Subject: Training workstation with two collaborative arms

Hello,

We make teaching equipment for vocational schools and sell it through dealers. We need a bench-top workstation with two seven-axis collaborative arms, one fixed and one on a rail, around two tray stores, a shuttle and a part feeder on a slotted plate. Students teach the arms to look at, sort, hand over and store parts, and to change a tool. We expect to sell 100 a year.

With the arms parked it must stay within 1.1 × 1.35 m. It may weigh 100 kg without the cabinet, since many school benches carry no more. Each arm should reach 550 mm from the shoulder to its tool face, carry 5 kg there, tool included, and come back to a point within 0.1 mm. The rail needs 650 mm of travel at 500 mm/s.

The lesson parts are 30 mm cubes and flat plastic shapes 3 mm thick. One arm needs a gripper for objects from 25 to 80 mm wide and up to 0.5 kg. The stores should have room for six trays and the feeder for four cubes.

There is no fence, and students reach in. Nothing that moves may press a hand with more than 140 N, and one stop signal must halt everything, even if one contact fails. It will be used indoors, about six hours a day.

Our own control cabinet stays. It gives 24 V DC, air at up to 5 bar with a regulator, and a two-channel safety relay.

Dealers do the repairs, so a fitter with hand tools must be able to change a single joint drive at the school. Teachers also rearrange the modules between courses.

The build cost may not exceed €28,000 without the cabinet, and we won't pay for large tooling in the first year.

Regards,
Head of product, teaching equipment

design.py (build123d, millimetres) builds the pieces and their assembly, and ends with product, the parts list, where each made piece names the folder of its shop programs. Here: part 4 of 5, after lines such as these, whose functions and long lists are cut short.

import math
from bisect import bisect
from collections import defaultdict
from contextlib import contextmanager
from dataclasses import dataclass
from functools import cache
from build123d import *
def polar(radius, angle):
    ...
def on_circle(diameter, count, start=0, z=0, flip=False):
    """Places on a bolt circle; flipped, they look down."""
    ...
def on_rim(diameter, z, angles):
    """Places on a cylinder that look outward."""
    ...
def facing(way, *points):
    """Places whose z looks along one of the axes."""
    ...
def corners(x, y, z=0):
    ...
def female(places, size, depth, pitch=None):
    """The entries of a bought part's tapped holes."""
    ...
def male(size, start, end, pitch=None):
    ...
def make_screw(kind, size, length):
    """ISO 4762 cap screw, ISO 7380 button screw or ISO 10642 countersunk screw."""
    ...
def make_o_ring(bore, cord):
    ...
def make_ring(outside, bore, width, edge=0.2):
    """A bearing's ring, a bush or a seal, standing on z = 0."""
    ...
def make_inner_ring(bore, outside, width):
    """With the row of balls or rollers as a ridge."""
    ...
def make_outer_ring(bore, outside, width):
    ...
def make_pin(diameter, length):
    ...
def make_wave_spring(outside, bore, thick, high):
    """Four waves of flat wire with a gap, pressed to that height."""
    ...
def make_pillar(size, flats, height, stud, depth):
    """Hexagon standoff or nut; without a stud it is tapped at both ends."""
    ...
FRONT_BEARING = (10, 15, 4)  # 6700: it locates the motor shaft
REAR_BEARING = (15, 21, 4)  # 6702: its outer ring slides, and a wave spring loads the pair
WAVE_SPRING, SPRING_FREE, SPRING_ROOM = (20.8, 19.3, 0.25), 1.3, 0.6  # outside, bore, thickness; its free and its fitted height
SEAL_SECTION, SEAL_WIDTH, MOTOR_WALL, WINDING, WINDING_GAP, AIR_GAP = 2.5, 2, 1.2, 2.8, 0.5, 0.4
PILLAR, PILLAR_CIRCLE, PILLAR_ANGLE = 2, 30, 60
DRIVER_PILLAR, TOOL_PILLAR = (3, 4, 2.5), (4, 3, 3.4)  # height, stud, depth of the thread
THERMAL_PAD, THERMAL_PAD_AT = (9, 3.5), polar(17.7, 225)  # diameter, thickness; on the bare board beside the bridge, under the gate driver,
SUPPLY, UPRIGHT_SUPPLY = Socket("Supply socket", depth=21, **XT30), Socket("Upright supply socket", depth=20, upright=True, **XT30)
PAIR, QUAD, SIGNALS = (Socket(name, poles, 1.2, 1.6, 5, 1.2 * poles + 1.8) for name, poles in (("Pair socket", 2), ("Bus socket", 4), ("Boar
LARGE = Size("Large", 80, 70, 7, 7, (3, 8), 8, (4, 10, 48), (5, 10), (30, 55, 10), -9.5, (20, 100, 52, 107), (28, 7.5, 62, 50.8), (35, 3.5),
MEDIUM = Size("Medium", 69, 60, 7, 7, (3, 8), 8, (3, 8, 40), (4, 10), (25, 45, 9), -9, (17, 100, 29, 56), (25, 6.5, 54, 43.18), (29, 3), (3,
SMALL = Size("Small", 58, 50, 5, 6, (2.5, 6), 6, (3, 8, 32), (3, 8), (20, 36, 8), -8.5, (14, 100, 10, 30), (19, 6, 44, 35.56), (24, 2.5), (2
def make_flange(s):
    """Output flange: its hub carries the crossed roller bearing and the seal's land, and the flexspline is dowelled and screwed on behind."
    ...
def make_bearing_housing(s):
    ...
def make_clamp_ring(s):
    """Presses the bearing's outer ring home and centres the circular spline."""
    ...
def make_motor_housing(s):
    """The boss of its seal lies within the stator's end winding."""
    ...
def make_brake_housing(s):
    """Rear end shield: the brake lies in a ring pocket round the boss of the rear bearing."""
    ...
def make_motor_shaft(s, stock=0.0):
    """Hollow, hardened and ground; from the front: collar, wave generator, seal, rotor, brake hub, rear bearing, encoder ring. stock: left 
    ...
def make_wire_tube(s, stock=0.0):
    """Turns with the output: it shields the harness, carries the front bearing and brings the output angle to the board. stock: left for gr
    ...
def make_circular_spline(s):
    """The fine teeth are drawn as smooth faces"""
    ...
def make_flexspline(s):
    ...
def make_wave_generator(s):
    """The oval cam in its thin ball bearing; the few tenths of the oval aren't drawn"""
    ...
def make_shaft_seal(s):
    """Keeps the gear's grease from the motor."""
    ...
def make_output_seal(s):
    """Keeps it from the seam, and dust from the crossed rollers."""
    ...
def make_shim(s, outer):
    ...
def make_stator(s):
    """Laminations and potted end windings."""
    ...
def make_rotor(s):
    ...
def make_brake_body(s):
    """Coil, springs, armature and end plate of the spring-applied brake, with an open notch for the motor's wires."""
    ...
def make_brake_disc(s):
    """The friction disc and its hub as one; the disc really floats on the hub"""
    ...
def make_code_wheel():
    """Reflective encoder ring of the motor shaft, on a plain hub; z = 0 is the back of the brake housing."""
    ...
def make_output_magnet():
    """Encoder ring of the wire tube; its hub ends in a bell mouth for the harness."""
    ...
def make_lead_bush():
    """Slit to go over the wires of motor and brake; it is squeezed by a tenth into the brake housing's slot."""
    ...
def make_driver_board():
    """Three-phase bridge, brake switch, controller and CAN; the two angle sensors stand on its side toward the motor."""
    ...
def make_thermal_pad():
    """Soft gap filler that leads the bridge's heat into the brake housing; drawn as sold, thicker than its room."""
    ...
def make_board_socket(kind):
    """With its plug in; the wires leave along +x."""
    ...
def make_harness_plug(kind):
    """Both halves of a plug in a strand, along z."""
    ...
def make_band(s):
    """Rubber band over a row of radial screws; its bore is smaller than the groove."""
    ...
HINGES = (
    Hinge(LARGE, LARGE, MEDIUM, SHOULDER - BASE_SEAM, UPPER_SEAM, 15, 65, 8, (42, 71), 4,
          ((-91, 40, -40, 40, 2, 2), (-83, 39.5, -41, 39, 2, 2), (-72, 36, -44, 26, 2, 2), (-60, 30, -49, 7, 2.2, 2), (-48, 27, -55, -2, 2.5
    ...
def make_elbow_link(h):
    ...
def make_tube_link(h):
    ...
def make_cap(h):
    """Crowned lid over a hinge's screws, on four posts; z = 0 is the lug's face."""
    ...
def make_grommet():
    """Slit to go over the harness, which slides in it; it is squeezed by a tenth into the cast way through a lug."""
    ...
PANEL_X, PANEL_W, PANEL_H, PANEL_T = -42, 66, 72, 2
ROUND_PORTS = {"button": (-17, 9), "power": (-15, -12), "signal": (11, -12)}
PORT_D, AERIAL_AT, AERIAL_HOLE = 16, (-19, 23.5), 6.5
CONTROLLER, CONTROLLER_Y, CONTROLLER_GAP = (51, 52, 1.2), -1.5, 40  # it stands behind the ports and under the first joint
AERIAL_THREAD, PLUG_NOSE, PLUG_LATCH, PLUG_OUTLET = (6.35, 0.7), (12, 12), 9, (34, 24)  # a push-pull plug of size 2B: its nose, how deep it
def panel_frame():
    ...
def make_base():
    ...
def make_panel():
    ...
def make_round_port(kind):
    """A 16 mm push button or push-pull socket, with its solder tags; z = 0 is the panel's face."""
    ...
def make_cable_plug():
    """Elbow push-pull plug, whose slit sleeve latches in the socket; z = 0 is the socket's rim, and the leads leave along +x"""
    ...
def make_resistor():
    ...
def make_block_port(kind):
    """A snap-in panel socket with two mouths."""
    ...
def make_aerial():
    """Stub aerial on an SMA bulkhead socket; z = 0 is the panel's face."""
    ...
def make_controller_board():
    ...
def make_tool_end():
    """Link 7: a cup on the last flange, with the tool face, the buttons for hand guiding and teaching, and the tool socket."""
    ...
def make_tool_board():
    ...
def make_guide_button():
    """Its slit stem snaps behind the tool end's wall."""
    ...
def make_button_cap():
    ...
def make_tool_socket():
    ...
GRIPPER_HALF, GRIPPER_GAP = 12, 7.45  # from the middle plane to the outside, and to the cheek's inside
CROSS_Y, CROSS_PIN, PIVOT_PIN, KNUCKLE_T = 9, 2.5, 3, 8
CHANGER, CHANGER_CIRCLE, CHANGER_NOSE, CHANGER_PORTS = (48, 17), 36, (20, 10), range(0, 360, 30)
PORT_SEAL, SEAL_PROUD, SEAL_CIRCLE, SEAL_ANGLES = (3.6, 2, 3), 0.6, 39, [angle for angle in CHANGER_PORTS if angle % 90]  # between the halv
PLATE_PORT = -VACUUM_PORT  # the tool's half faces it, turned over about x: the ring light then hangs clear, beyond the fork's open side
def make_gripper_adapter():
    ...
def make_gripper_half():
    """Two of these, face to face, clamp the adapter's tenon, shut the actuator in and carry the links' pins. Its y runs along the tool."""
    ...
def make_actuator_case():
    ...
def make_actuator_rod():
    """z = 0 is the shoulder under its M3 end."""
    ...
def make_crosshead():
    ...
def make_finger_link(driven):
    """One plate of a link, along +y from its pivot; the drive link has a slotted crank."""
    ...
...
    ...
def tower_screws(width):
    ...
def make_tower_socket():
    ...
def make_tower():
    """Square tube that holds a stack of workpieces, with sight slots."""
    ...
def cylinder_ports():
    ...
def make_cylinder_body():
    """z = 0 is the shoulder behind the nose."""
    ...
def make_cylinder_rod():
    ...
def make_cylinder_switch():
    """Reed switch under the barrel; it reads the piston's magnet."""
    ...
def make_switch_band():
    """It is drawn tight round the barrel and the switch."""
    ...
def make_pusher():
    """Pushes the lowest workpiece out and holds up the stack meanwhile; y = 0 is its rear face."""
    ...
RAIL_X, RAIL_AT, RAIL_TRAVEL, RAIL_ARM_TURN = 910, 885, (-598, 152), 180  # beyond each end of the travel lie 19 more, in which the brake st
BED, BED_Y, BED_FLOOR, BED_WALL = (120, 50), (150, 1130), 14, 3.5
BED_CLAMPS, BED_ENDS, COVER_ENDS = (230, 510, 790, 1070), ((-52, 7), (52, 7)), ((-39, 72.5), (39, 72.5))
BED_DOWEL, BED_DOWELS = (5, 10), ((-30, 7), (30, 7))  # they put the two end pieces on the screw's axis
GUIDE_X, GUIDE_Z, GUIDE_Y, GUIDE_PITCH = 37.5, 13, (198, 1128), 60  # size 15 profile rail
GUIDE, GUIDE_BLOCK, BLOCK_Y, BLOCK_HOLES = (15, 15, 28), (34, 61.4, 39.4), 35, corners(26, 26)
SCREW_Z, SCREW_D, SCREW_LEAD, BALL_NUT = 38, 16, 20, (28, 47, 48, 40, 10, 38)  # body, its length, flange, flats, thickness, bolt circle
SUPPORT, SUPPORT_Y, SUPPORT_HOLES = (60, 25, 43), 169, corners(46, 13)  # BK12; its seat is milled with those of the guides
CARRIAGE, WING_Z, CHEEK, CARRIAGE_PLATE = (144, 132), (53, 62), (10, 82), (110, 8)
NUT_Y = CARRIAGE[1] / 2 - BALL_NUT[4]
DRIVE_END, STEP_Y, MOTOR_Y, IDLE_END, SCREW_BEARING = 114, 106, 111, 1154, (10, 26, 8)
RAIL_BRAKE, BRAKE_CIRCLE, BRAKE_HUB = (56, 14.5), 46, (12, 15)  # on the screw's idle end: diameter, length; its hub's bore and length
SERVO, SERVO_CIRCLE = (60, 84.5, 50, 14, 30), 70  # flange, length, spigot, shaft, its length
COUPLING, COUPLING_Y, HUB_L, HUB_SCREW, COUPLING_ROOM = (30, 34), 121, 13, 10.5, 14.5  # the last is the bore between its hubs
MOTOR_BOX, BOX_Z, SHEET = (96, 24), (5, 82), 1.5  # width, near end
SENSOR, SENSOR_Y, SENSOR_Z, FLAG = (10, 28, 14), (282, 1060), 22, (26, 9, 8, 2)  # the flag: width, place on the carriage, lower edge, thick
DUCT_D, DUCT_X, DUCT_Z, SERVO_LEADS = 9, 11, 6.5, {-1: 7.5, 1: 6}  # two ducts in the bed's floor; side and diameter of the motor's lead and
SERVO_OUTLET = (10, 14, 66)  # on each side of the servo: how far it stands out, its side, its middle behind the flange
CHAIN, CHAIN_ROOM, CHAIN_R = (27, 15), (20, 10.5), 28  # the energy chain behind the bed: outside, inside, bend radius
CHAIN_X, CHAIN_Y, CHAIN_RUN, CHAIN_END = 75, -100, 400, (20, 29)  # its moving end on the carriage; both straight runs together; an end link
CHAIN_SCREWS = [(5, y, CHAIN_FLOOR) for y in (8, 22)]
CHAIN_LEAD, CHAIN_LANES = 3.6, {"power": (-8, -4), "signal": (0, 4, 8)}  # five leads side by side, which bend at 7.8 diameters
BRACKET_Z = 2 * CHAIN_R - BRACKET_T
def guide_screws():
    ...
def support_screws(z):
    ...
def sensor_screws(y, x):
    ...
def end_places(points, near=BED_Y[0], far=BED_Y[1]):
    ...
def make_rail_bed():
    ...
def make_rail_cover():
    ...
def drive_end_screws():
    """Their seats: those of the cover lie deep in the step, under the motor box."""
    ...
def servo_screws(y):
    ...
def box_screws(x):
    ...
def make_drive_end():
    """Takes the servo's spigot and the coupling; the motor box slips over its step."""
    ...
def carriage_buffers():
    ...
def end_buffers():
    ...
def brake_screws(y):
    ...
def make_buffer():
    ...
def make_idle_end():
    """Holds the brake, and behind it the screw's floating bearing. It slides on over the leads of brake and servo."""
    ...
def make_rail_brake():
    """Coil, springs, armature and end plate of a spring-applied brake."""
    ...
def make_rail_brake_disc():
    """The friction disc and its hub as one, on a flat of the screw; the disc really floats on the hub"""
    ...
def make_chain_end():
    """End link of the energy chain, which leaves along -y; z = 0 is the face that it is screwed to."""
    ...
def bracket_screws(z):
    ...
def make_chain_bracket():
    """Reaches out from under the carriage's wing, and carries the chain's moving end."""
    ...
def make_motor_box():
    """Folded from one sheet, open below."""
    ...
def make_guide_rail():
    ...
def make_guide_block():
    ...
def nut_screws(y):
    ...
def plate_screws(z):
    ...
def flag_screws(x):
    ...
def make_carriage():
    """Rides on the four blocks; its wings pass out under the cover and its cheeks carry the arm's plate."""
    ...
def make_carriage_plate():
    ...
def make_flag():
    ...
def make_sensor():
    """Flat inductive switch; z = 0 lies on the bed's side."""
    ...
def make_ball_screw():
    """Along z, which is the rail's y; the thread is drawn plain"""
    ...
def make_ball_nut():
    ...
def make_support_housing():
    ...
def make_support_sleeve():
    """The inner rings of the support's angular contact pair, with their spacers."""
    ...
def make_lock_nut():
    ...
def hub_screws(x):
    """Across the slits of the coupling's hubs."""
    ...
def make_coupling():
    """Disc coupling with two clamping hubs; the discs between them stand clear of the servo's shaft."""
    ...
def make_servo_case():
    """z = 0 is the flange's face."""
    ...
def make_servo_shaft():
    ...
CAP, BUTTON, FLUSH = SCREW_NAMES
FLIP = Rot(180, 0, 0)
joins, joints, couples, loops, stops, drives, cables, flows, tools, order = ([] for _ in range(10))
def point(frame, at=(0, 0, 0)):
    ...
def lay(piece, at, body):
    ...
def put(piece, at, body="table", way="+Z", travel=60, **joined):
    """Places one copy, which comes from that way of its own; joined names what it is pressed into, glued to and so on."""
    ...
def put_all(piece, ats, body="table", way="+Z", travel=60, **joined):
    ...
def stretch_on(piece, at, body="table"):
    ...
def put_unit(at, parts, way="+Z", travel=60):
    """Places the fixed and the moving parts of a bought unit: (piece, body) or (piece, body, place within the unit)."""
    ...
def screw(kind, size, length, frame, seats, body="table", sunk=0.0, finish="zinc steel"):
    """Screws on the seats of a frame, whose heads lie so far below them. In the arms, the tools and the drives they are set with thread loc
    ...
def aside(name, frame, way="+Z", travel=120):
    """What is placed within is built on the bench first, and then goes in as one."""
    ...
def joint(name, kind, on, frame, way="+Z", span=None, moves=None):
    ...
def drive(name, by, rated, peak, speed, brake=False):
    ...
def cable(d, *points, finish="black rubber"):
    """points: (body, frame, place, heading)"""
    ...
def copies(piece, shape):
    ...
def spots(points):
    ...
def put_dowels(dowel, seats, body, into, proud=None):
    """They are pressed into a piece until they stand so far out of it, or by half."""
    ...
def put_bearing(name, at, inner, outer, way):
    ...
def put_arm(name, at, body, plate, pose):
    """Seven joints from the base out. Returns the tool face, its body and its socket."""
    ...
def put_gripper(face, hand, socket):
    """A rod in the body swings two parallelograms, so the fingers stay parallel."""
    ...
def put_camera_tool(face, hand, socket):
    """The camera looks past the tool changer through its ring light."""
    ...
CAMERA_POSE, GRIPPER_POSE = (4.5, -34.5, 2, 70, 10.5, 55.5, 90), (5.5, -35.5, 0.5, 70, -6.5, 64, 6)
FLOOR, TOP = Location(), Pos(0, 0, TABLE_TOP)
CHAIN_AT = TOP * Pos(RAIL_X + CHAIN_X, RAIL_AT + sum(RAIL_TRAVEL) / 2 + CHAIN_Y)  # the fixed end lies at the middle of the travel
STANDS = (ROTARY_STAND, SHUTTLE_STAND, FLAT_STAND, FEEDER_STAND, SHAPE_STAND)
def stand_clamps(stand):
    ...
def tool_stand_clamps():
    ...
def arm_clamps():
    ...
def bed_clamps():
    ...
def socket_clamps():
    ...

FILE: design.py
def put_table():
    for x in range(0, TABLE[0], PLANK_W):
        put("Plank", Pos(x, STRIP_T, BAR[2]), travel=30)
    chain_clamps = [point(CHAIN_AT, at)[:2] for at in CHAIN_SCREWS]
    put_all("Slot nut", [TOP * at for at in spots(sum(map(stand_clamps, STANDS), tool_stand_clamps() + arm_clamps() + bed_clamps() + socket_clamps() + chain_clamps))], way="-Y", travel=TABLE[1])
    bars = [Pos(TABLE[0] / 2, y) for y in BAR_Y]
    put_all("Slot nut", [bar * at * Pos(0, 0, BAR[2]) * Rot(0, 180, 0) for bar in bars for at in spots(bar_screws())], way="-Y", travel=TABLE[1])
    for bar in bars:
        put("Cross bar", bar, way="-Z", travel=20)
        screw(FLUSH, 5, 18, bar, facing("-Z", *bar_screws()), sunk=0.2)
    for y, turned in ((STRIP_T, 0), (TABLE[1] - STRIP_T, 180)):
        strip = Pos(TABLE[0] / 2, y, BAR[2]) * Rot(0, 0, turned) * Rot(90, 0, 0)
        put("End strip", strip, travel=20)
        screw(FLUSH, 5, 12, strip, [Pos(*at, STRIP_T) for at in strip_screws()], finish="blackened steel")


def put_rail():
    """Returns the place of the arm's foot, and the plate under it."""
    bed = TOP * Pos(RAIL_X, 0)
    slide, shaft = bed * Pos(0, RAIL_AT), bed * facing("+Y", (0, 0, SCREW_Z))[0]
    with aside("rail bed", bed, travel=60):
        put_dowels(BED_DOWEL, [bed * at for at in sum(end_places(BED_DOWELS), [])], "table", put("Rail bed", bed))
    screw(FLUSH, 5, 20, TOP * Pos(0, 0, BED_FLOOR), spots(bed_clamps()), sunk=0.1)
    for side in (-1, 1):
        guide = bed * Pos(side * GUIDE_X, 0, GUIDE_Z)
        _, *blocks = put_unit(guide, [("Guide rail", "table"), *(("Guide block", "rail", Pos(0, RAIL_AT + k * BLOCK_Y)) for k in (-1, 1))])
        for covered in (False, True):
            screw(CAP, 4, 20, guide, [Pos(0, y, GUIDE[1]) for y in guide_screws() if (abs(y - RAIL_AT) < CARRIAGE[1] / 2) == covered], sunk=5.3)
        order[-1]["aside"] = {name: [0, -CARRIAGE[1], 0] for name in blocks}
    with aside("carriage", slide, travel=80):
        put("Carriage", slide, "rail")
        put("Chain bracket", slide * Pos(0, 0, BRACKET_Z), "rail", "-Z", 20)
        screw(BUTTON, 5, 10, slide, bracket_screws(BRACKET_Z), "rail")
    screw(CAP, 4, 20, slide, [Pos(i * GUIDE_X + x, j * BLOCK_Y + y, WING_Z[1]) for i in (-1, 1) for j in (-1, 1) for x, y, _ in BLOCK_HOLES], "rail", 5.5)
    put_all("Buffer", [slide * at for at in carriage_buffers()], "rail", travel=15)
    spindle, nut = put_unit(shaft, [("Ball screw", "rail screw"), ("Ball nut", "rail", Pos(0, 0, RAIL_AT + NUT_Y))], travel=1050)
    screw(CAP, 5, 20, slide, nut_screws(NUT_Y + BALL_NUT[4]), "rail")
    support, _ = put_unit(bed, [("Screw support", "table"), ("Screw support sleeve", "rail screw", facing("+Y", (0, SUPPORT_Y, SCREW_Z))[0])], "-Y", 80)
    screw(CAP, 5, 35, bed, support_screws(GUIDE_Z + 32.5), sunk=5.5)
    put("Lock nut", shaft * Pos(0, 0, SUPPORT_Y - 13), "rail screw", "-Z", 50)
    coupling = put("Coupling", shaft * Pos(0, 0, COUPLING_Y), "rail screw", "-Z", 50, clamp=spindle)
    near_hub, far_hub = hub_screws(4)
    screw(CAP, 3, 12, shaft * Pos(0, 0, COUPLING_Y), [far_hub], "rail screw")
    put("Rail cover", bed, way="+Y", travel=1050)
    put("Drive end", bed, way="-Y")
    screw(CAP, 4, 40, bed, drive_end_screws())
    servo = put_unit(shaft * Pos(0, 0, MOTOR_Y), [("Rail servo", "table"), ("Rail servo shaft", "rail screw")], "-Z")
    joins.append([coupling, servo[1], "clamp"])
    screw(CAP, 4, 16, bed, servo_screws(MOTOR_Y - 7))
    screw(CAP, 3, 12, shaft * Pos(0, 0, COUPLING_Y), [near_hub], "rail screw")
    put("Motor box", bed, travel=90)
    screw(BUTTON, 3, 8, bed, box_screws(MOTOR_BOX[0] / 2))
    _, disc = put_unit(shaft * Pos(0, 0, BED_Y[1]), [("Rail brake", "table"), ("Rail brake disc", "rail screw")])
    inner, _ = put_bearing("Screw bearing", shaft * Pos(0, 0, BED_Y[1] + BRAKE_HUB[1]), "rail screw", "table", "+Z")
    joins.extend([[disc, spindle, "glue"], [inner, spindle, "press"]])
    with aside("idle end", bed, "+Y", 60):
        put("Idle end", bed)
        put_all("Buffer", [bed * at for at in end_buffers()], travel=15)
    screw(CAP, 4, 25, bed, end_places(BED_ENDS + COVER_ENDS, far=IDLE_END)[1], sunk=8)
    screw(CAP, 3, 12, bed, brake_screws(IDLE_END), sunk=3.3)
    plate = put("Carriage plate", slide * Pos(0, 0, CHEEK[1]), "rail", travel=30)
    screw(BUTTON, 5, 16, slide, plate_screws(CHEEK[1] + CARRIAGE_PLATE[1]), "rail")
    side_face = Location(Plane(origin=(0, 0, 0), x_dir=(0, -1, 0), z_dir=(-1, 0, 0)))
    for y in SENSOR_Y:
        put("Rail switch", bed * Pos(-BED[0] / 2, y, SENSOR_Z) * side_face, travel=20)
        screw(CAP, 3, 10, bed, sensor_screws(y, -BED[0] / 2 - SENSOR[0]), sunk=3.5)
    put("Flag", slide * Pos(-CARRIAGE[0] / 2, FLAG[1]) * side_face, "rail", travel=20)
    screw(BUTTON, 3, 6, slide, flag_screws(-CARRIAGE[0] / 2 - FLAG[3]), "rail")
    joint("rail", "slide", "table", slide * Pos(0, 0, SCREW_Z), "+Y", RAIL_TRAVEL)
    joint("rail screw", "hinge", "table", shaft * Pos(0, 0, SUPPORT_Y + SUPPORT[1] / 2))
    couples.append({"follows": "rail screw", "drive": "rail", "ratio": -360 / SCREW_LEAD, "between": [spindle, nut], "unit": True})
    drive("rail", servo, 362, 1080, 500, True)
    return slide * Pos(0, 0, CHEEK[1] + CARRIAGE_PLATE[1]) * Rot(0, 0, RAIL_ARM_TURN), plate


def put_chain(foot):
    """The supply and the stop loop of the rail's arm: from the station's socket through the energy chain to the panel."""
    slide, face, middle = TOP * Pos(RAIL_X + CHAIN_X, RAIL_AT), foot * panel_frame() * Pos(0, 0, PANEL_T + 2), CHAIN[1] / 2
    moving = slide * Pos(0, CHAIN_Y, 2 * CHAIN_R)
    for end, body in ((CHAIN_AT, "table"), (moving, "rail")):
        put("Chain end", end, body, travel=20)
        screw(BUTTON, 5, 8, end, spots(CHAIN_SCREWS), body)
    mouth, upper_run = (0, -CHAIN_END[0], middle), (CHAIN_RUN - sum(RAIL_TRAVEL) / 2) / 2
    loop = [("rail", moving, (0, mouth[1] - upper_run - CHAIN_R * out, middle - CHAIN_R * down), way) for out, down, way in ((0, 2, "-Y"), (1, 1, "+Z"), (0, 0, "+Y"))]
    cable(CHAIN[1], ("table", CHAIN_AT, mouth, "-Y"), *loop, ("rail", moving, mouth, "+Y"), finish="grey plastic")  # the chain's links, and the leads within it, aren't drawn
    for key, turned in (("power", 200), ("signal", -20)):
        at = face * Pos(*ROUND_PORTS[key]) * Rot(0, 0, turned)
        put("Cable plug", at, "rail", travel=20, snap=f"{key.capitalize()} socket-1")
        for k, x in enumerate(CHAIN_LANES[key]):
            across, out = polar(2.1, 270 + k * 360 / len(CHAIN_LANES[key]))
            way = [((x, -78, 84), (0, 0.4, 1))] if key == "power" else [((x, 48, 2 * CHAIN_R + middle), "+Y"), ((x, 68, 82), "+Z")]
            cable(CHAIN_LEAD, *(("rail", moving, (x, y, middle), "+Y") for y in (mouth[1], 0)), *(("rail", slide, *spot) for spot in way), ("rail", at, (PLUG_OUTLET[0], across, PLUG_OUTLET[1] + out), "-X"))
            table_lead(CHAIN_LEAD, *((CHAIN_AT, (x, y, middle), "+Y") for y in (mouth[1], CHAIN_END[1])),
                       (TOP, (RAIL_X + BED[0] / 2 + 6, SOCKET_AT[1] - STATION_SOCKET[1] / 2, 12 + x), "+Y"))


def put_stand(stand, top):
    """Returns the middle of its top face, and the top itself."""
    foot = TOP * Pos(*stand.at)
    with aside(f"{stand.name.lower()} legs", foot, travel=200):
        put(f"{stand.name} foot", foot)
        put_all("Post", [foot * at for at in spots(corners(*stand.span, FOOT_PLATE_T))], travel=20)
        screw(FLUSH, 5, 14, foot, facing("-Z", *corners(*stand.span)), sunk=0.1)
    screw(BUTTON, 5, 10, TOP * Pos(0, 0, FOOT_PLATE_T), spots(stand_clamps(stand)))
    face = Pos(*stand.at, DECK)
    name = put(top, face, travel=30)
    screw(BUTTON, 5, 14, face, spots(corners(*stand.span)))
    return face, name


def put_shape_board():
    face, board = put_stand(SHAPE_STAND, "Shape board")
    for shape, seats in (("vee", VEES), ("ring", RINGS)):
        for colour, at in zip(("Blue", "Orange"), seats):
            put(f"{colour} {shape}", face * Pos(*at, -SHAPE_SUNK), travel=10, rests=board)


def put_flat_store():
    face, top = put_stand(FLAT_STAND, "Flat store top")
    put("Nest frame", face, travel=10)
    screw(BUTTON, 3, 8, face, [Pos(*at, FRAME[2]) for at in frame_screws()])
    put("Tray", face * Pos(0, flat_nests()[0]), travel=20, rests=top)


def put_rotary_store():
    face, _ = put_stand(ROTARY_STAND, "Rotary store top")
    unit = put_unit(face, [("Rotary table", "table"), ("Rotary table output", "store")], travel=90)
    screw(CAP, 5, 20, face, rotary_screws(ROTARY_CASE[1]), sunk=5.5)
    low, middle, high = (face * Pos(0, 0, ROTARY_TABLE[1] + k * DISC_T) for k in range(3))
    carrier = put("Carrier disc", low, "store", travel=20)
    put("Nest disc", middle, "store", travel=20)
    screw(FLUSH, 3, 10, high, on_circle(DISC_SCREWS, 4, 45), "store", 0.1)
    put("Knob", high * Pos(*KNOB_AT), "store", travel=20)
    put("Disc hub", high, "store", travel=30)
    screw(CAP, 4, 20, high, on_circle(ROTARY_TABLE[2], 4, 45, HUB[1]), "store", 6.5)
    put_all("Tray", [middle * Rot(0, 0, angle) * Pos(DISC_NEST, 0) for angle in (0, 90)], "store", travel=20, rests=carrier)
    joint("store", "hinge", "table", face * Pos(0, 0, 10))
    drive("store", unit, 6, 9, 180)


def put_shuttle():
    face, _ = put_stand(SHUTTLE_STAND, "Shuttle top")
    put_all("Shuttle switch", [face * at for at in spots(SHUTTLE_SWITCHES)], way="-Z", travel=30)
    tail = SWITCH_PROUD - BARREL_SENSOR[2]
    lead_ways = ((((8, 0, tail - 8), "+X"), ((50, 8, -TOP_T - 1), "+X")), (((0, 8, tail - 8), "+Y"),))
    for k, (spot, way) in enumerate(zip(spots(SHUTTLE_SWITCHES), lead_ways)):
        stand_lead(SHUTTLE_STAND, k, *((face * spot, *at) for at in (((0, 0, tail), "-Z"), *way)))
    ends = [face * Rot(0, 0, angle) * Pos(-END_SPAN / 2, 0) for angle in (0, 180)]
    start, front = (face * facing("+X", (x, 0, SHUTTLE_Z))[0] for x in (-END_SPAN / 2, SHUTTLE_AT + SHUTTLE[0] / 2))
    flows.append({"of": "air", "bar": 7, "in": point(ends[0], (2 - END_BLOCK[0], 0, SHUTTLE_Z)), "out": point(ends[1], (2 - END_BLOCK[0], 0, SHUTTLE_Z)), "bore": 2.5})  # from each port to the piston
    with aside("shuttle", face):
        put("End block", ends[0])
        put_all("Guide rod", [start * Pos(0, side * ROD_Y, -ROD_SUNK) for side in (-1, 1)], travel=20)
        with aside("shuttle carriage", start, travel=END_SPAN + 20):
            carriage = put("Shuttle carriage", front, "shuttle")
            for way, z in (("+Z", -BUSH[2]), ("-Z", -SHUTTLE[0])):
                put_all("Bush", [front * Pos(0, side * ROD_Y, z) for side in (-1, 1)], "shuttle", way, 30, press=carriage)
        with aside("shuttle cylinder", start, travel=END_SPAN + 20):
            unit = put_unit(start, [("Rodless cylinder", "table"), ("Rodless cylinder slider", "shuttle", Pos(0, 0, END_SPAN / 2 + SHUTTLE_AT + SHUTTLE[0] / 2))])
            for z in (-ROD_SUNK / 2, END_SPAN + ROD_SUNK / 2):
                stretch_on("O-ring", start * Pos(0, 0, z))
        screw(BUTTON, 3, 10, front, slider_screws(SLIDER_FLANGE[1]), "shuttle")
        put("End block", ends[1], way="-X", travel=30)
        for end in ends:
            screw(CAP, 5, 20, end, facing("-X", *((-END_BLOCK[0], side * ROD_Y, SHUTTLE_Z) for side in (-1, 1))), sunk=6)
        buffers = [put(piece, end * facing("-X", (-END_BLOCK[0], *ABSORBER_AT))[0], travel=40) for piece, end in zip(("Shock absorber", "Short shock absorber"), ends)]
    for end in ends:
        screw(CAP, 4, 50, end, [Pos(-END_BLOCK[0] / 2, side * END_SCREW_Y, END_BLOCK[2]) for side in (-1, 1)], sunk=END_SCREW_SUNK)
    seat = face * Pos(SHUTTLE_AT, 0, SHUTTLE[3])
    floor = seat * Pos(0, 0, SHUTTLE_NEST[2] - SHUTTLE_NEST[3])
    nest = put("Shuttle nest", seat, "shuttle", travel=20)
    screw(FLUSH, 4, 12, floor, spots(NEST_SCREWS), "shuttle", 0.2)
    put("Tray", floor, "shuttle", travel=20, rests=nest)
    joint("shuttle", "slide", "table", front, span=(0, SHUTTLE_STROKE))
    stops.extend({"joint": "shuttle", "at": at, "between": [carriage, buffer]} for at, buffer in zip((0, SHUTTLE_STROKE), buffers))
    drive("shuttle", unit, 157, 220, 300)  # an air cylinder runs from stop to stop, and holds no place between


def put_feeder():
    face, _ = put_stand(FEEDER_STAND, "Feeder top")
    roof, nose = face * Pos(0, 0, CHANNEL[1]), face * facing("+Y", (0, CHANNEL_Y[0] - CYLINDER_PLATE, CYLINDER_Z))[0]
    put("Feeder channel", face, travel=20)
    screw(CAP, 5, 10, face, [Pos(0, y, CHANNEL_FLOOR) for y in CHANNEL_SCREWS], sunk=5.3)
    put_all("Workpiece sensor", [face * Pos(0, y) for y in FEEDER_SENSORS], way="-Z", travel=30)
    put("Cylinder plate", face * facing("-Y", (0, CHANNEL_Y[0], 0))[0], travel=20)
    screw(CAP, 3, 12, face, cylinder_plate_screws(CHANNEL_Y[0] - CYLINDER_PLATE), sunk=3.3)
    unit = put_unit(nose, [("Feeder cylinder", "table"), ("Feeder cylinder rod", "feeder")], "-Z")
    put("Air elbow", nose * cylinder_ports()[1] * Rot(0, 0, 90), travel=20)
    for k, (y, z) in enumerate(zip(FEEDER_SENSORS, CYLINDER_SWITCHES)):
        switch = put("Cylinder switch", nose * Pos(0, 0, z), way="+Y", travel=8)
        band = stretch_on("Switch band", nose * Pos(0, 0, z))
        joins.extend([band, held, "clamp"] for held in (unit[0], switch))
        low = CHANNEL_FLOOR - 0.5 - BARREL_SENSOR[2]
        stand_lead(FEEDER_STAND, k, (face, (0, y, low), "-Z"), (face, (8, y, low - 8), "+X"), (face, (40 - 2 * k, y + 40, -TOP_T - 1), "+Y"))
        stand_lead(FEEDER_STAND, k + 2, (nose, (0, CYLINDER[1] / 2 + 4, z + SWITCH_BODY[2] / 2), (0, 0.5 - 0.4 * k, 1)), (face, (12 + 2 * k, CHANNEL_Y[0] - 14, -TOP_T), (0.3, 0.5, -1)), (face, (42 + 2 * k, CHANNEL_Y[0] + 30, -TOP_T - 1), "+Y"))
    put("Rod nut", nose * Pos(0, 0, ROD_NUT_AT), "feeder", travel=20)
    pusher = lay("Pusher", face * Pos(0, CHANNEL_Y[0] - CYLINDER_PLATE + ROD_NUT_AT + ROD_NUT[2]), "feeder")
    order.append({"put": [pusher], "path": [[0, 20, 0], [0, 0, CHANNEL[1]]]})  # it drops into the channel, and the rod is screwed into it
    put("Feeder lid", roof, travel=20)
    screw(FLUSH, 3, 10, roof, wall_places(LID_SCREWS, LID_T), sunk=0.1)
    put("Tower socket", roof * Pos(0, TOWER_Y), travel=30)
    screw(CAP, 3, 25, roof, socket_screws(TOWER_SOCKET[1]), sunk=3.3)
    put("Tower", roof * Pos(0, TOWER_Y), travel=30)
    screw(BUTTON, 3, 8, roof * Pos(0, TOWER_Y), tower_screws(CHANNEL[0]))
    joint("feeder", "slide", "table", nose, span=(0, PUSH))
    stops.extend({"joint": "feeder", "at": at, "between": unit} for at in (0, PUSH))
    drive("feeder", unit, 85, 125, 200)  # air pushes it out, and its own spring draws it back with less force


def put_tool_stand():
    foot, face = TOP * Pos(*TOOL_STAND_AT), Pos(*TOOL_STAND_AT, DECK)
    feet = [(side * TOOL_SPAN / 2, 0, 0) for side in (-1, 1)]
    with aside("tool stand legs", foot, travel=200):
        put("Tool stand foot", foot)
        put_all("Profile post", [foot * Pos(0, 0, FOOT_PLATE_T) * at for at in spots(feet)], travel=20)
        screw(FLUSH, 5, 14, foot, facing("-Z", *feet), sunk=0.1)
    screw(BUTTON, 5, 10, TOP * Pos(0, 0, FOOT_PLATE_T), spots(tool_stand_clamps()))
    put("Tool stand top", face, travel=20)
    screw(BUTTON, 5, 14, face, spots(feet))
    fork = put("Tool fork", face, travel=20)
    put_dowels(FORK_PIN, [face * Pos(x, SPARE_Y) * fork_pin(FORK_SEAT) for x in FORK_NOTCHES], "table", fork)
    screw(FLUSH, 4, 12, face, [Pos(*at, FORK[3]) for at in FORK_SCREWS], sunk=0.1)
    seat = face * Pos(FORK_NOTCHES[0], SPARE_Y, FORK_SEAT)
    with aside("spare tool", seat, travel=70):
        put("Suction stem", seat, rests=fork)
        put("Suction cup", seat * Pos(0, 0, CUP_ROOM[1] - SPARE_SHANK[1]) * FLIP, travel=20)
        put("O-ring", seat * Pos(0, 0, SPARE_FLANGE[1] - FACE_SEAL[1] / 2), travel=10)
        put_unit(seat * Pos(0, 0, SPARE_FLANGE[1]), [("Changer plate", "table"), *(("Changer seal", "table", at) for at in seal_places(CHANGER[1] + SEAL_PROUD - PORT_SEAL[2]))], travel=20)
        screw(CAP, 3, 16, seat, on_circle(CHANGER_CIRCLE, 4, 45, SPARE_FLANGE[1] + CHANGER[1]), sunk=5)
    cup, port = (0, 0, CUP_ROOM[1] - SPARE_SHANK[1] - CUP[1] + 3), (*polar(SEAL_CIRCLE / 2, PLATE_PORT), SPARE_FLANGE[1] + CHANGER[1] - 3)
    flows.append({"of": "air", "bar": 0.8, "in": point(seat, cup), "out": point(seat, port), "bore": 1.5})  # the cup's vacuum


def table_lead(d, *points, finish="black rubber"):
    cable(d, *(("table", *at) for at in points), finish=finish)


def slot_way(x, y, deep):
    """Down into a slot of the table, and along it."""
    return [(TOP, (x, y + 22, -deep), "+Y"), (TOP, (x, SOCKET_AT[1] - 60, -deep), "+Y")]


def to_socket(x, z):
    """Up out of a slot, and along the table's far edge into the end of the station's socket."""
    end, y = SOCKET_AT[0] - STATION_SOCKET[0] / 2, SOCKET_AT[1] - 10
    return [(TOP, (x, y - 28, z + 2), (0, 1, 0.4)), (TOP, (min(x + 20, end), y, z), "+X")] + [(TOP, (end, y, z), "+X")] * (x + 20 < end)


def stand_lead(stand, k, *start):
    """A sensor's lead: under the stand's top to its far post, down behind that, and through the next slot. The ties on the post aren't drawn"""
    x, y = (at + span / 2 for at, span in zip(stand.at, stand.span))
    slot, behind, side = x // SLOT_PITCH * SLOT_PITCH + SLOT_PITCH / 2, y + MARGIN + 1.5, 2 * (k % 2) - 1
    table_lead(2, *start, (FLOOR, (x - 20, behind - 2, DECK - TOP_T - 1 - 2 * k), "+X"), (FLOOR, (x + side, behind + k // 2 * 2, DECK - 30), "-Z"), (TOP, (slot + side, behind + k // 2 * 2, 12), "-Z"),
               *slot_way(slot + side, behind, 5.2 - k // 2 * 2), *to_socket(slot + side, 1 + 2 * k), finish="grey plastic")


def put_leads():
    put("Station socket", TOP * Pos(*SOCKET_AT), travel=30)
    screw(BUTTON, 5, 10, TOP * Pos(*SOCKET_AT), socket_ears(FOOT_PLATE_T))
    bed, near = TOP * Pos(RAIL_X, 0), SOCKET_AT[1] - STATION_SOCKET[1] / 2
    for side, d in SERVO_LEADS.items():  # they are drawn through the ducts before their contacts go into the socket
        way = ((((SERVO[0] + SERVO_OUTLET[0]) / 2, MOTOR_Y - SERVO_OUTLET[2], SCREW_Z), "-Z"), ((25, 72, 5), (-0.55 * side, 1, -0.2)), ((DUCT_X, MOTOR_Y, d / 2 + 0.1), "+Y"),
               ((DUCT_X, BED_Y[0], DUCT_Z), "+Y"), ((DUCT_X, near, DUCT_Z), "+Y"))
        table_lead(d, *((bed, (side * x, y, z), heading) for (x, y, z), heading in way))
    y, rim = BED_Y[1] + RAIL_BRAKE[1] / 2, SCREW_Z - RAIL_BRAKE[0] / 2
    table_lead(2.4, (bed, (0, y, rim), "-Z"), (bed, (0, y + 8, rim - 8), "+Y"), (bed, (0, near, DUCT_Z), "+Y"))
    x = RAIL_X - BED[0] / 2 - 1.8
    for k, y in enumerate(SENSOR_Y):
        table_lead(1.6, (TOP, (x, y, SENSOR_Z - SENSOR[2] / 2), (0, 0.5, -1)), *slot_way(x, y, 4.5 - 1.7 * k), *to_socket(x, 14 + 2 * k))
    x, y = ROTARY_STAND.at[0] + ROTARY_STAND.span[0] / 2, ROTARY_STAND.at[1] + ROTARY_STAND.span[1] / 2 + POST_D / 2 + 2.5
    under, edge = DECK - TOP_T - 2.5, SOCKET_AT[1] - 13
    way = (((ROTARY_STAND.at[0], ROTARY_STAND.at[1] + ROTARY_MOTOR[2] + ROTARY_MOTOR[0] / 2, under), "+Y"), ((x - 14, y, under), "+X"), ((x, y, under - 14), "-Z"), ((x, y, TABLE_TOP + 20), "-Z"),
           ((x, y + 20, TABLE_TOP + 2.1), "+Y"), ((x + 50, edge, TABLE_TOP + 2.1), "+X"), ((SOCKET_AT[0] - STATION_SOCKET[0] / 2, edge + 1, TABLE_TOP + 10), "+X"))
    table_lead(4, *((FLOOR, at, heading) for at, heading in way), finish="grey plastic")  # the ties that hold it to the post aren't drawn

def put_station():
    put_table()
    foot, plate = put_rail()
    put_gripper(*put_arm("gripper arm", foot, "rail", plate, GRIPPER_POSE))
    put_chain(foot)
    plate = put("Arm plate", TOP * Pos(*ARM_AT), travel=20)
    screw(FLUSH, 5, 16, TOP * Pos(0, 0, ARM_PLATE[2]), spots(arm_clamps()), sunk=0.1)
    put_camera_tool(*put_arm("camera arm", TOP * Pos(*ARM_AT, ARM_PLATE[2]), "table", plate, CAMERA_POSE))
    for put_next in (put_rotary_store, put_shuttle, put_flat_store, put_feeder, put_shape_board, put_tool_stand, put_leads):
        put_next()


if __name__ == "__main__":
    put_station()
    assembly = Compound(children=[
        *copies("Large flange", make_flange(LARGE)),  # Large flange
        *copies("Large bearing housing", make_bearing_housing(LARGE)),  # Large bearing housing
        *copies("Large clamp ring", make_clamp_ring(LARGE)),  # Large clamp ring
        *copies("Large motor housing", make_motor_housing(LARGE)),  # Large motor housing
        *copies("Large brake housing", make_brake_housing(LARGE)),  # Large brake housing
        *copies("Large motor shaft", make_motor_shaft(LARGE)),  # Large motor shaft
        *copies("Large wire tube", make_wire_tube(LARGE)),  # Large wire tube
        *copies("Large circular spline", make_circular_spline(LARGE)),  # Large circular spline
        *copies("Large flexspline", make_flexspline(LARGE)),  # Large flexspline
        *copies("Large wave generator", make_wave_generator(LARGE)),  # Large wave generator
        *copies("Large stator", make_stator(LARGE)),  # Large stator
        *copies("Large rotor", make_rotor(LARGE)),  # Large rotor
        *copies("Large brake", make_brake_body(LARGE)),  # Large brake
        *copies("Large brake disc", make_brake_disc(LARGE)),  # Large brake disc
        *copies("Large shaft seal", make_shaft_seal(LARGE)),  # Large shaft seal
        *copies("Large output seal", make_output_seal(LARGE)),  # Large output seal
        *copies("Large inner shim", make_shim(LARGE, False)),  # Large inner shim
        *copies("Large outer shim", make_shim(LARGE, True)),  # Large outer shim
        *copies("Large band", make_band(LARGE)),  # Large band
        *copies("Large output bearing inner ring", make_inner_ring(*LARGE.bearing)),  # Large output bearing inner ring
        *copies("Large output bearing outer ring", make_outer_ring(*LARGE.bearing)),  # Large output bearing outer ring
        *copies("Large cap", make_cap(HINGES[0])),  # Large cap
        *copies("Link 1", make_elbow_link(HINGES[0])),  # Link 1
        *copies("Link 2", make_tube_link(HINGES[0])),  # Link 2
        *copies("Medium flange", make_flange(MEDIUM)),  # Medium flange
        *copies("Medium bearing housing", make_bearing_housing(MEDIUM)),  # Medium bearing housing
        *copies("Medium clamp ring", make_clamp_ring(MEDIUM)),  # Medium clamp ring
        *copies("Medium motor housing", make_motor_housing(MEDIUM)),  # Medium motor housing
        *copies("Medium brake housing", make_brake_housing(MEDIUM)),  # Medium brake housing
        *copies("Medium motor shaft", make_motor_shaft(MEDIUM)),  # Medium motor shaft
        *copies("Medium wire tube", make_wire_tube(MEDIUM)),  # Medium wire tube
        *copies("Medium circular spline", make_circular_spline(MEDIUM)),  # Medium circular spline
        *copies("Medium flexspline", make_flexspline(MEDIUM)),  # Medium flexspline
        *copies("Medium wave generator", make_wave_generator(MEDIUM)),  # Medium wave generator
        *copies("Medium stator", make_stator(MEDIUM)),  # Medium stator
        *copies("Medium rotor", make_rotor(MEDIUM)),  # Medium rotor
        *copies("Medium brake", make_brake_body(MEDIUM)),  # Medium brake
        *copies("Medium brake disc", make_brake_disc(MEDIUM)),  # Medium brake disc
        *copies("Medium shaft seal", make_shaft_seal(MEDIUM)),  # Medium shaft seal
        *copies("Medium output seal", make_output_seal(MEDIUM)),  # Medium output seal
        *copies("Medium inner shim", make_shim(MEDIUM, False)),  # Medium inner shim
        *copies("Medium outer shim", make_shim(MEDIUM, True)),  # Medium outer shim
        *copies("Medium band", make_band(MEDIUM)),  # Medium band
        *copies("Medium output bearing inner ring", make_inner_ring(*MEDIUM.bearing)),  # Medium output bearing inner ring
        *copies("Medium output bearing outer ring", make_outer_ring(*MEDIUM.bearing)),  # Medium output bearing outer ring
        *copies("Medium cap", make_cap(HINGES[1])),  # Medium cap
        *copies("Link 3", make_elbow_link(HINGES[1])),  # Link 3
        *copies("Link 4", make_tube_link(HINGES[1])),  # Link 4
        *copies("Small flange", make_flange(SMALL)),  # Small flange
        *copies("Small bearing housing", make_bearing_housing(SMALL)),  # Small bearing housing
        *copies("Small clamp ring", make_clamp_ring(SMALL)),  # Small clamp ring
        *copies("Small motor housing", make_motor_housing(SMALL)),  # Small motor housing
        *copies("Small brake housing", make_brake_housing(SMALL)),  # Small brake housing
        *copies("Small motor shaft", make_motor_shaft(SMALL)),  # Small motor shaft
        *copies("Small wire tube", make_wire_tube(SMALL)),  # Small wire tube
        *copies("Small circular spline", make_circular_spline(SMALL)),  # Small circular spline
        *copies("Small flexspline", make_flexspline(SMALL)),  # Small flexspline
        *copies("Small wave generator", make_wave_generator(SMALL)),  # Small wave generator
        *copies("Small stator", make_stator(SMALL)),  # Small stator
        *copies("Small rotor", make_rotor(SMALL)),  # Small rotor
        *copies("Small brake", make_brake_body(SMALL)),  # Small brake
        *copies("Small brake disc", make_brake_disc(SMALL)),  # Small brake disc
        *copies("Small shaft seal", make_shaft_seal(SMALL)),  # Small shaft seal
        *copies("Small output seal", make_output_seal(SMALL)),  # Small output seal
        *copies("Small inner shim", make_shim(SMALL, False)),  # Small inner shim
        *copies("Small outer shim", make_shim(SMALL, True)),  # Small outer shim
        *copies("Small band", make_band(SMALL)),  # Small band
        *copies("Small output bearing inner ring", make_inner_ring(*SMALL.bearing)),  # Small output bearing inner ring
        *copies("Small output bearing outer ring", make_outer_ring(*SMALL.bearing)),  # Small output bearing outer ring
        *copies("Small cap", make_cap(HINGES[2])),  # Small cap
        *copies("Link 5", make_elbow_link(HINGES[2])),  # Link 5
        *copies("Link 6", make_tube_link(HINGES[2])),  # Link 6
        *copies("Front bearing inner ring", make_inner_ring(*FRONT_BEARING)),  # Front bearing inner ring
        *copies("Front bearing outer ring", make_outer_ring(*FRONT_BEARING)),  # Front bearing outer ring
        *copies("Rear bearing inner ring", make_inner_ring(*REAR_BEARING)),  # Rear bearing inner ring
        *copies("Rear bearing outer ring", make_outer_ring(*REAR_BEARING)),  # Rear bearing outer ring
        *copies("Wave spring", make_wave_spring(*WAVE_SPRING, SPRING_ROOM)),  # Wave spring
        *copies("Motor encoder ring", make_code_wheel()),  # Motor encoder ring
        *copies("Output encoder ring", make_output_magnet()),  # Output encoder ring
        *copies("Lead bush", make_lead_bush()),  # Lead bush
        *copies("Thermal pad", make_thermal_pad()),  # Thermal pad
        *copies("Dowel 3x10", make_pin(*LARGE.dowel)),  # Dowel 3x10
        *copies("Dowel 2x8", make_pin(*SMALL.dowel)),  # Dowel 2x8
        *copies("Dowel 5x10", make_pin(*LARGE.link_dowel)),  # Dowel 5x10
        *copies("Dowel 4x10", make_pin(*MEDIUM.link_dowel)),  # Dowel 4x10
        *copies("Dowel 3x8", make_pin(*SMALL.link_dowel)),  # Dowel 3x8
        *copies("Grommet", make_grommet()),  # Grommet
        *copies("Driver board", make_driver_board()),  # Driver board
        *copies("Board socket", make_board_socket(SIGNALS)),  # Board socket
        *copies("Pair socket", make_board_socket(PAIR)),  # Pair socket
        *copies("Supply socket", make_board_socket(SUPPLY)),  # Supply socket
        *copies("Upright supply socket", make_board_socket(UPRIGHT_SUPPLY)),  # Upright supply socket
        *copies("Bus socket", make_board_socket(QUAD)),  # Bus socket
        *copies("Supply plug", make_harness_plug("Supply plug")),  # Supply plug
        *copies("Network plug", make_harness_plug("Network plug")),  # Network plug
        *copies("Board pillar", make_pillar(PILLAR, 3.5, *DRIVER_PILLAR)),  # Board pillar
        *copies("Base", make_base()),  # Base
        *copies("Panel", make_panel()),  # Panel
        *copies("Stop button", make_round_port("button")),  # Stop button
        *copies("Power socket", make_round_port("power")),  # Power socket
        *copies("Signal socket", make_round_port("signal")),  # Signal socket
        *copies("Port nut", make_ring(18.4, PORT_D, 2.5)),  # Port nut
        *copies("Network port", make_block_port("network")),  # Network port
        *copies("USB port", make_block_port("usb")),  # USB port
        *copies("Aerial", make_aerial()),  # Aerial
        *copies("Aerial nut", make_ring(9, AERIAL_THREAD[0], 2)),  # Aerial nut
        *copies("Controller pillar", make_pillar(2.5, 4.5, CONTROLLER_GAP, 0, 6)),  # Controller pillar
        *copies("Controller board", make_controller_board()),  # Controller board
        *copies("Braking resistor", make_resistor()),  # Braking resistor
        *copies("Cable plug", make_cable_plug()),  # Cable plug
        *copies("Station socket", make_station_socket()),  # Station socket
        *copies("Tool end", make_tool_end()),  # Tool end
        *copies("Tool board", make_tool_board()),  # Tool board
        *copies("Tool board pillar", make_pillar(PILLAR, 3.5, *TOOL_PILLAR)),  # Tool board pillar
        *copies("Guide button", make_guide_button()),  # Guide button
        *copies("Guide button cap", make_button_cap()),  # Guide button cap
        *copies("Tool socket", make_tool_socket()),  # Tool socket
        *copies("Gripper adapter", make_gripper_adapter()),  # Gripper adapter
        *copies("Gripper half", make_gripper_half()),  # Gripper half
        *copies("Gripper actuator", make_actuator_case()),  # Gripper actuator
        *copies("Gripper actuator rod", make_actuator_rod()),  # Gripper actuator rod
        *copies("Crosshead", make_crosshead()),  # Crosshead
        *copies("Drive link", make_finger_link(True)),  # Drive link
        *copies("Guide link", make_finger_link(False)),  # Guide link
        *copies("Finger", make_finger()),  # Finger
        *copies("Finger pad", make_finger_pad()),  # Finger pad
        *copies("Link spacer", make_spacer()),  # Link spacer
        *copies("Cross pin", make_pin(CROSS_PIN, 14)),  # Cross pin
        *copies("Finger pin", make_pin(PIVOT_PIN, 14)),  # Finger pin
        *copies("Pivot pin", make_pin(PIVOT_PIN, 2 * GRIPPER_HALF)),  # Pivot pin
        *copies("Camera bracket", make_camera_bracket()),  # Camera bracket
        *copies("Camera seat", make_camera_seat()),  # Camera seat
        *copies("Camera", make_camera()),  # Camera
        *copies("Lens", make_lens()),  # Lens
        *copies("Light plate", make_light_plate()),  # Light plate
        *copies("Ring light", make_ring_light()),  # Ring light
        *copies("Changer master", make_changer(True)),  # Changer master
        *copies("Changer plate", make_changer(False)),  # Changer plate
        *copies("Changer seal", make_ring(*PORT_SEAL)),  # Changer seal
        *copies("Air elbow", make_air_elbow()),  # Air elbow
        *copies("Plank", make_plank()),  # Plank
        *copies("End strip", make_end_strip()),  # End strip
        *copies("Cross bar", make_cross_bar()),  # Cross bar
        *copies("Slot nut", make_slot_nut()),  # Slot nut
        *copies("Post", make_post()),  # Post
        *copies("Arm plate", make_arm_plate()),  # Arm plate
        *copies("Tray", make_tray()),  # Tray
        *copies("Shape board foot", make_foot(SHAPE_STAND)),  # Shape board foot
        *copies("Shape board", make_shape_board()),  # Shape board
        *copies("Blue vee", make_shape(vee())),  # Blue vee
        *copies("Orange vee", make_shape(vee())),  # Orange vee
        *copies("Blue ring", make_shape(ring_shape())),  # Blue ring
        *copies("Orange ring", make_shape(ring_shape())),  # Orange ring
        *copies("Flat store foot", make_foot(FLAT_STAND)),  # Flat store foot
        *copies("Flat store top", make_flat_store_top()),  # Flat store top
        *copies("Nest frame", make_nest_frame()),  # Nest frame
        *copies("Rotary store foot", make_foot(ROTARY_STAND)),  # Rotary store foot
        *copies("Rotary store top", make_rotary_store_top()),  # Rotary store top
        *copies("Rotary table", make_rotary_case()),  # Rotary table
        *copies("Rotary table output", make_rotary_output()),  # Rotary table output
        *copies("Carrier disc", make_carrier_disc()),  # Carrier disc
        *copies("Nest disc", make_nest_disc()),  # Nest disc
        *copies("Disc hub", make_disc_hub()),  # Disc hub
        *copies("Knob", make_knob()),  # Knob
        *copies("Tool stand foot", make_tool_stand_foot()),  # Tool stand foot
        *copies("Profile post", make_profile_post()),  # Profile post
        *copies("Tool stand top", make_tool_stand_top()),  # Tool stand top
        *copies("Tool fork", make_tool_fork()),  # Tool fork
        *copies("Suction stem", make_suction_stem()),  # Suction stem
        *copies("Suction cup", make_suction_cup()),  # Suction cup
        *copies("Shuttle foot", make_foot(SHUTTLE_STAND)),  # Shuttle foot
        *copies("Shuttle top", make_shuttle_top()),  # Shuttle top
        *copies("End block", make_end_block()),  # End block
        *copies("Guide rod", make_guide_rod()),  # Guide rod
        *copies("Rodless cylinder", make_rodless_barrel()),  # Rodless cylinder
        *copies("Rodless cylinder slider", make_rodless_slider()),  # Rodless cylinder slider
        *copies("O-ring", make_o_ring(*O_RING)),  # O-ring
        *copies("Shuttle carriage", make_shuttle_carriage()),  # Shuttle carriage
        *copies("Bush", make_ring(*BUSH)),  # Bush
        *copies("Shuttle nest", make_shuttle_nest()),  # Shuttle nest
        *copies("Shock absorber", make_absorber(5, 26)),  # Shock absorber
        *copies("Short shock absorber", make_absorber(8, 6)),  # Short shock absorber
        *copies("Shuttle switch", make_barrel_sensor(SWITCH_PROUD)),  # Shuttle switch
        *copies("Feeder foot", make_foot(FEEDER_STAND)),  # Feeder foot
        *copies("Feeder top", make_feeder_top()),  # Feeder top
        *copies("Feeder channel", make_feeder_channel()),  # Feeder channel
        *copies("Feeder lid", make_feeder_lid()),  # Feeder lid
        *copies("Cylinder plate", make_cylinder_plate()),  # Cylinder plate
        *copies("Tower socket", make_tower_socket()),  # Tower socket
        *copies("Tower", make_tower()),  # Tower
        *copies("Feeder cylinder", make_cylinder_body()),  # Feeder cylinder
        *copies("Feeder cylinder rod", make_cylinder_rod()),  # Feeder cylinder rod
        *copies("Cylinder switch", make_cylinder_switch()),  # Cylinder switch
        *copies("Switch band", make_switch_band()),  # Switch band
        *copies("Workpiece sensor", make_barrel_sensor(CHANNEL_FLOOR - 0.5)),  # Workpiece sensor
        *copies("Rod nut", make_pillar(*ROD_NUT, 0, ROD_NUT[2])),  # Rod nut
        *copies("Pusher", make_pusher()),  # Pusher
        *copies("Rail bed", make_rail_bed()),  # Rail bed
        *copies("Rail cover", make_rail_cover()),  # Rail cover
        *copies("Drive end", make_drive_end()),  # Drive end
        *copies("Idle end", make_idle_end()),  # Idle end
        *copies("Motor box", make_motor_box()),  # Motor box
        *copies("Guide rail", make_guide_rail()),  # Guide rail
        *copies("Guide block", make_guide_block()),  # Guide block
        *copies("Carriage", make_carriage()),  # Carriage
        *copies("Carriage plate", make_carriage_plate()),  # Carriage plate
        *copies("Buffer", make_buffer()),  # Buffer
        *copies("Flag", make_flag()),  # Flag
        *copies("Rail switch", make_sensor()),  # Rail switch
        *copies("Ball screw", make_ball_screw()),  # Ball screw
        *copies("Ball nut", make_ball_nut()),  # Ball nut
        *copies("Screw bearing inner ring", make_ring(15.1, SCREW_BEARING[0], SCREW_BEARING[2])),  # Screw bearing inner ring
        *copies("Screw bearing outer ring", make_ring(SCREW_BEARING[1], 15.7, SCREW_BEARING[2])),  # Screw bearing outer ring
        *copies("Screw support", make_support_housing()),  # Screw support
        *copies("Screw support sleeve", make_support_sleeve()),  # Screw support sleeve
        *copies("Rail brake", make_rail_brake()),  # Rail brake
        *copies("Rail brake disc", make_rail_brake_disc()),  # Rail brake disc
        *copies("Chain end", make_chain_end()),  # Chain end
        *copies("Chain bracket", make_chain_bracket()),  # Chain bracket
        *copies("Lock nut", make_lock_nut()),  # Lock nut
        *copies("Coupling", make_coupling()),  # Coupling
        *copies("Rail servo", make_servo_case()),  # Rail servo
        *copies("Rail servo shaft", make_servo_shaft()),  # Rail servo shaft
        *copies("Button screw M2.5x6", make_screw(BUTTON, 2.5, 6)),  # Button screw M2.5x6
        *copies("Button screw M3x6", make_screw(BUTTON, 3, 6)),  # Button screw M3x6
        *copies("Button screw M3x8", make_screw(BUTTON, 3, 8)),  # Button screw M3x8
        *copies("Button screw M3x10", make_screw(BUTTON, 3, 10)),  # Button screw M3x10
        *copies("Button screw M5x8", make_screw(BUTTON, 5, 8)),  # Button screw M5x8
        *copies("Button screw M5x10", make_screw(BUTTON, 5, 10)),  # Button screw M5x10
        *copies("Button screw M5x14", make_screw(BUTTON, 5, 14)),  # Button screw M5x14
        *copies("Button screw M5x16", make_screw(BUTTON, 5, 16)),  # Button screw M5x16
        *copies("Cap screw M2x3", make_screw(CAP, 2, 3)),  # Cap screw M2x3
        *copies("Cap screw M2x4", make_screw(CAP, 2, 4)),  # Cap screw M2x4
        *copies("Cap screw M2.5x10", make_screw(CAP, 2.5, 10)),  # Cap screw M2.5x10
        *copies("Cap screw M3x8", make_screw(CAP, 3, 8)),  # Cap screw M3x8
        *copies("Cap screw M3x10", make_screw(CAP, 3, 10)),  # Cap screw M3x10
        *copies("Cap screw M3x12", make_screw(CAP, 3, 12)),  # Cap screw M3x12
        *copies("Cap screw M3x16", make_screw(CAP, 3, 16)),  # Cap screw M3x16
        *copies("Cap screw M3x20", make_screw(CAP, 3, 20)),  # Cap screw M3x20
        *copies("Cap screw M3x25", make_screw(CAP, 3, 25)),  # Cap screw M3x25
        *copies("Cap screw M3x30", make_screw(CAP, 3, 30)),  # Cap screw M3x30
        *copies("Cap screw M3x45", make_screw(CAP, 3, 45)),  # Cap screw M3x45
        *copies("Cap screw M3x55", make_screw(CAP, 3, 55)),  # Cap screw M3x55
        *copies("Cap screw M3x60", make_screw(CAP, 3, 60)),  # Cap screw M3x60
        *copies("Cap screw M4x10", make_screw(CAP, 4, 10)),  # Cap screw M4x10
        *copies("Cap screw M4x12", make_screw(CAP, 4, 12)),  # Cap screw M4x12
        *copies("Cap screw M4x16", make_screw(CAP, 4, 16)),  # Cap screw M4x16
        *copies("Cap screw M4x20", make_screw(CAP, 4, 20)),  # Cap screw M4x20
        *copies("Cap screw M4x25", make_screw(CAP, 4, 25)),  # Cap screw M4x25
        *copies("Cap screw M4x40", make_screw(CAP, 4, 40)),  # Cap screw M4x40
        *copies("Cap screw M4x50", make_screw(CAP, 4, 50)),  # Cap screw M4x50
        *copies("Cap screw M5x10", make_screw(CAP, 5, 10)),  # Cap screw M5x10
        *copies("Cap screw M5x20", make_screw(CAP, 5, 20)),  # Cap screw M5x20
        *copies("Cap screw M5x25", make_screw(CAP, 5, 25)),  # Cap screw M5x25
        *copies("Cap screw M5x35", make_screw(CAP, 5, 35)),  # Cap screw M5x35
        *copies("Countersunk screw M2x12", make_screw(FLUSH, 2, 12)),  # Countersunk screw M2x12
        *copies("Countersunk screw M2x14", make_screw(FLUSH, 2, 14)),  # Countersunk screw M2x14
        *copies("Countersunk screw M2.5x6", make_screw(FLUSH, 2.5, 6)),  # Countersunk screw M2.5x6
        *copies("Countersunk screw M3x8", make_screw(FLUSH, 3, 8)),  # Countersunk screw M3x8
        *copies("Countersunk screw M3x10", make_screw(FLUSH, 3, 10)),  # Countersunk screw M3x10
        *copies("Countersunk screw M4x12", make_screw(FLUSH, 4, 12)),  # Countersunk screw M4x12
        *copies("Countersunk screw M5x12", make_screw(FLUSH, 5, 12)),  # Countersunk screw M5x12
        *copies("Countersunk screw M5x14", make_screw(FLUSH, 5, 14)),  # Countersunk screw M5x14
        *copies("Countersunk screw M5x16", make_screw(FLUSH, 5, 16)),  # Countersunk screw M5x16
        *copies("Countersunk screw M5x18", make_screw(FLUSH, 5, 18)),  # Countersunk screw M5x18
        *copies("Countersunk screw M5x20", make_screw(FLUSH, 5, 20)),  # Countersunk screw M5x20
    ])

    ALUMINIUM, HARD_ALLOY, EXTRUDED, SHEET_ALLOY, CAST_ALLOY = (f"aluminium {grade}" for grade in ("6061-T6", "7075-T6", "6063-T6", "5052-H32", "A356"))
    BLACK, BRIGHT = "#1c1c1e paint", "aluminium"

    def made(material, finish, *names, **more):
        return {name: {"folder": name.lower().replace(" ", "_"), "material": material, "finish": finish, **more} for name in names}

    def bought(title, material, finish, parts, **first):
        """parts: the grams of each piece of a unit; first: the threads and the like of its first piece."""
        return {name: {"bought": title, "material": material, "finish": finish, "grams": round(grams, 1), **(first if k == 0 else {})} for k, (name, grams) in enumerate(parts.items())}

    def bearing(title, name, grams):
        return bought(title, "bearing steel 100Cr6", "steel", {f"{name} inner ring": 0.45 * grams, f"{name} outer ring": 0.55 * grams})

    def dowel(diameter, length):
        return bought(f"hardened dowel pin {diameter} m6 x {length}, steel, ISO 8734", "bearing steel 100Cr6", "steel", {f"Dowel {diameter}x{length}": 0.0062 * diameter ** 2 * length})

    def module_pieces(s):
        size, (rollers, gear, motor, brake) = s.name, s.grams
        return {
            **made(HARD_ALLOY, BRIGHT, *(f"{size} {piece}" for piece in ("flange", "bearing housing", "clamp ring", "motor housing", "brake housing"))),
            **made("alloy steel 42CrMo4", "blackened steel", f"{size} motor shaft"),
            **made("free-cutting steel 11SMnPb30", "blackened steel", f"{size} wire tube"),
            **made("rubber NBR", "black rubber", f"{size} band"),
            **made("PA12", "black plastic", f"{size} cap"),
            **bearing("crossed roller bearing {} x {} x {}".format(*s.bearing), f"{size} output bearing", rollers),
            **bought("strain wave reducer set, high torque, cup {} long, size {}, {}:1".format(s.spline[0], *s.gear), "alloy steel 42CrMo4", "steel",
                     {f"{size} circular spline": 0.5 * gear, f"{size} flexspline": 0.22 * gear, f"{size} wave generator": 0.28 * gear}),
            **bought(f"frameless brushless motor {s.motor[0]} x {s.motor[3]}, 24 V, {s.motor[4]} N m", "electrical steel M270-35A", "copper", {f"{size} stator": 0.72 * motor, f"{size} rotor": 0.28 * motor}),
            **bought(f"spring-applied brake {s.brake[0]} x {s.brake[1]}, 24 V 3 W, {s.brake[2]} N m", "steel C45", "zinc steel", {f"{size} brake": 0.85 * brake, f"{size} brake disc": 0.15 * brake},
                     threads=female(on_circle(PILLAR_CIRCLE, 3, PILLAR_ANGLE, s.brake_back, flip=True), PILLAR, 3.6)),
            **dowel(*s.dowel), **dowel(*s.link_dowel),
            **bought(f"shaft seal {s.land} x {s.lip} x {SEAL_WIDTH}", "rubber NBR", "black rubber", {f"{size} output seal": 1.5}),
            **bought(f"shim ring for a {s.bearing[0]} shaft, graded 0.15 to 0.35", "spring steel", "steel", {f"{size} inner shim": 0.3}),
            **bought(f"shim ring for a {s.bearing[1]} bore, graded 0.15 to 0.35", "spring steel", "steel", {f"{size} outer shim": 0.4}),
            **bought(f"shaft seal {s.seal} x {s.seal + 2 * SEAL_SECTION} x {SEAL_WIDTH}", "rubber NBR", "black rubber", {f"{size} shaft seal": 1}),
        }

    def pillar(name, size, height, stud, depth, grams):
        ends = female([Pos(0, 0, height)], size, depth) + (male(size, (0, 0, 0), (0, 0, -stud)) if stud else female([FLIP], size, depth))
        return bought(f"hexagon standoff M{size} x {height}" + f" + {stud}" * bool(stud), "brass C360", "brass", {name: grams}, threads=ends)

    def barrel_sensor(title, name, proud):
        thread, pitch, _ = BARREL_SENSOR
        return bought(f"{title} M8 x 1, 24 V PNP", "brass C360", "nickel", {name: 9}, threads=male(thread, (0, 0, -TOP_T), (0, 0, proud), pitch))

    def absorber(name, inside, grams):
        return bought(f"{name.lower()} M8 x 1", "steel C45", "nickel", {name: grams}, threads=male(ABSORBER_THREAD[0], (0, 0, 0), (0, 0, 4 - inside - END_BLOCK[0]), ABSORBER_THREAD[1]))

    PORT_THREAD = male(PORT_D, (0, 0, 0), (0, 0, -10), 1)
    CHANGER_THREADS = female(on_rim(CHANGER[0], CHANGER[1] / 2, CHANGER_PORTS), 5, 5)
    pieces = {
        **module_pieces(LARGE), **module_pieces(MEDIUM), **module_pieces(SMALL),
        **made(CAST_ALLOY, "white paint", "Base", *(f"Link {k}" for k in range(1, 7))),
        **made("FR4", "green plastic", "Driver board", "Controller board", "Tool board"),
        **made(SHEET_ALLOY, "#3d35a8 paint", "Panel"),
        **made(ALUMINIUM, BLACK, "Gripper half", "Finger"),
        **made("steel C45", "blackened steel", "Crosshead", "Drive link", "Guide link"),
        **made(ALUMINIUM, BRIGHT, "Tool end", "Gripper adapter", "Camera bracket", "Camera seat", "Light plate", "Post", "Arm plate", "Shape board", "Nest frame", "Carrier disc", "Disc hub", "Suction stem",
               "Tool stand foot", "Tool stand top", "End block", "Shuttle carriage", "Feeder channel", "Feeder lid", "Cylinder plate", "Tower socket", "Drive end", "Idle end", "Carriage plate", "Chain bracket", "Cross bar",
               *(f"{stand.name} foot" for stand in STANDS), *(f"{stand.name} top" for stand in STANDS[:-1])),
        **made(EXTRUDED, BRIGHT, "Plank", "Profile post", "Tower", "Rail bed", "Rail cover"),
        **made(ALUMINIUM, "#4a4b4e paint", "End strip"),
        **made(ALUMINIUM, "#7f979c paint", "Carriage"),
        **made("steel DC01", "#7f979c paint", "Flag"),
        **made(SHEET_ALLOY, BRIGHT, "Motor box"),
        **made(ALUMINIUM, "#8fdc8c paint", "Nest disc"),
        **made("acetal (POM)", "#8fdc8c plastic", "Shuttle nest"),
        **made("acetal (POM)", "white plastic", "Tool fork", "Pusher"),
        **made("acetal (POM)", "#4a8fe0 plastic", "Tray"),
        **{f"{colour} {shape}": {"folder": shape, "material": "acrylic", "finish": finish} for colour, finish in (("Blue", "#2244bb plastic"), ("Orange", "#ff8866 plastic")) for shape in ("vee", "ring")},
        **bearing("thin ball bearing 6700-2RS, C3", "Front bearing", 1.8),
        **bearing("thin ball bearing 6702-ZZ, C3", "Rear bearing", 3.3),
        **{f"Screw bearing {ring} ring": {"bought": "BEARING 6000"} for ring in ("inner", "outer")},
        "Wave spring": {"bought": f"wave spring for a 21 mm bearing bore, free height {SPRING_FREE}, 15 N at {SPRING_ROOM}", "material": "spring steel", "finish": "steel", "grams": 0.1, "flexible": True},
        **bought("reflective code wheel 24 mm on its hub", "aluminium 6061-T6", "steel", {"Motor encoder ring": 1.2}),
        **bought("two-pole magnetic encoder ring 13.6 mm on its hub", "aluminium 6061-T6", "blackened steel", {"Output encoder ring": 1.8}),
        **bought("self-adhesive thermal pad, round, {} x {}, soft, 6 W/m K".format(*THERMAL_PAD), "silicone", "grey plastic", {"Thermal pad": 0.7}),
        **made("rubber NBR", "black rubber", "Grommet", "Lead bush", "Finger pad"),
        **made("brass C360", "brass", "Link spacer"),
        **bought("low keyed board connector, pitch 1.2, 6 ways, 2 A, with its plug", "PA6", "white plastic", {"Board socket": 0.2}),
        **bought("low keyed board connector, pitch 1.2, 4 ways, 2 A, with its plug", "PA6", "white plastic", {"Bus socket": 0.1}),

        **bought("low keyed board connector, pitch 1.2, 2 ways, 2 A, with its plug", "PA6", "white plastic", {"Pair socket": 0.1}),
        **bought("XT30 power connector, lying, 20 A, 30 A for seconds, with its plug", "PA6", "#e6c22e plastic", {"Supply socket": 2.4}),
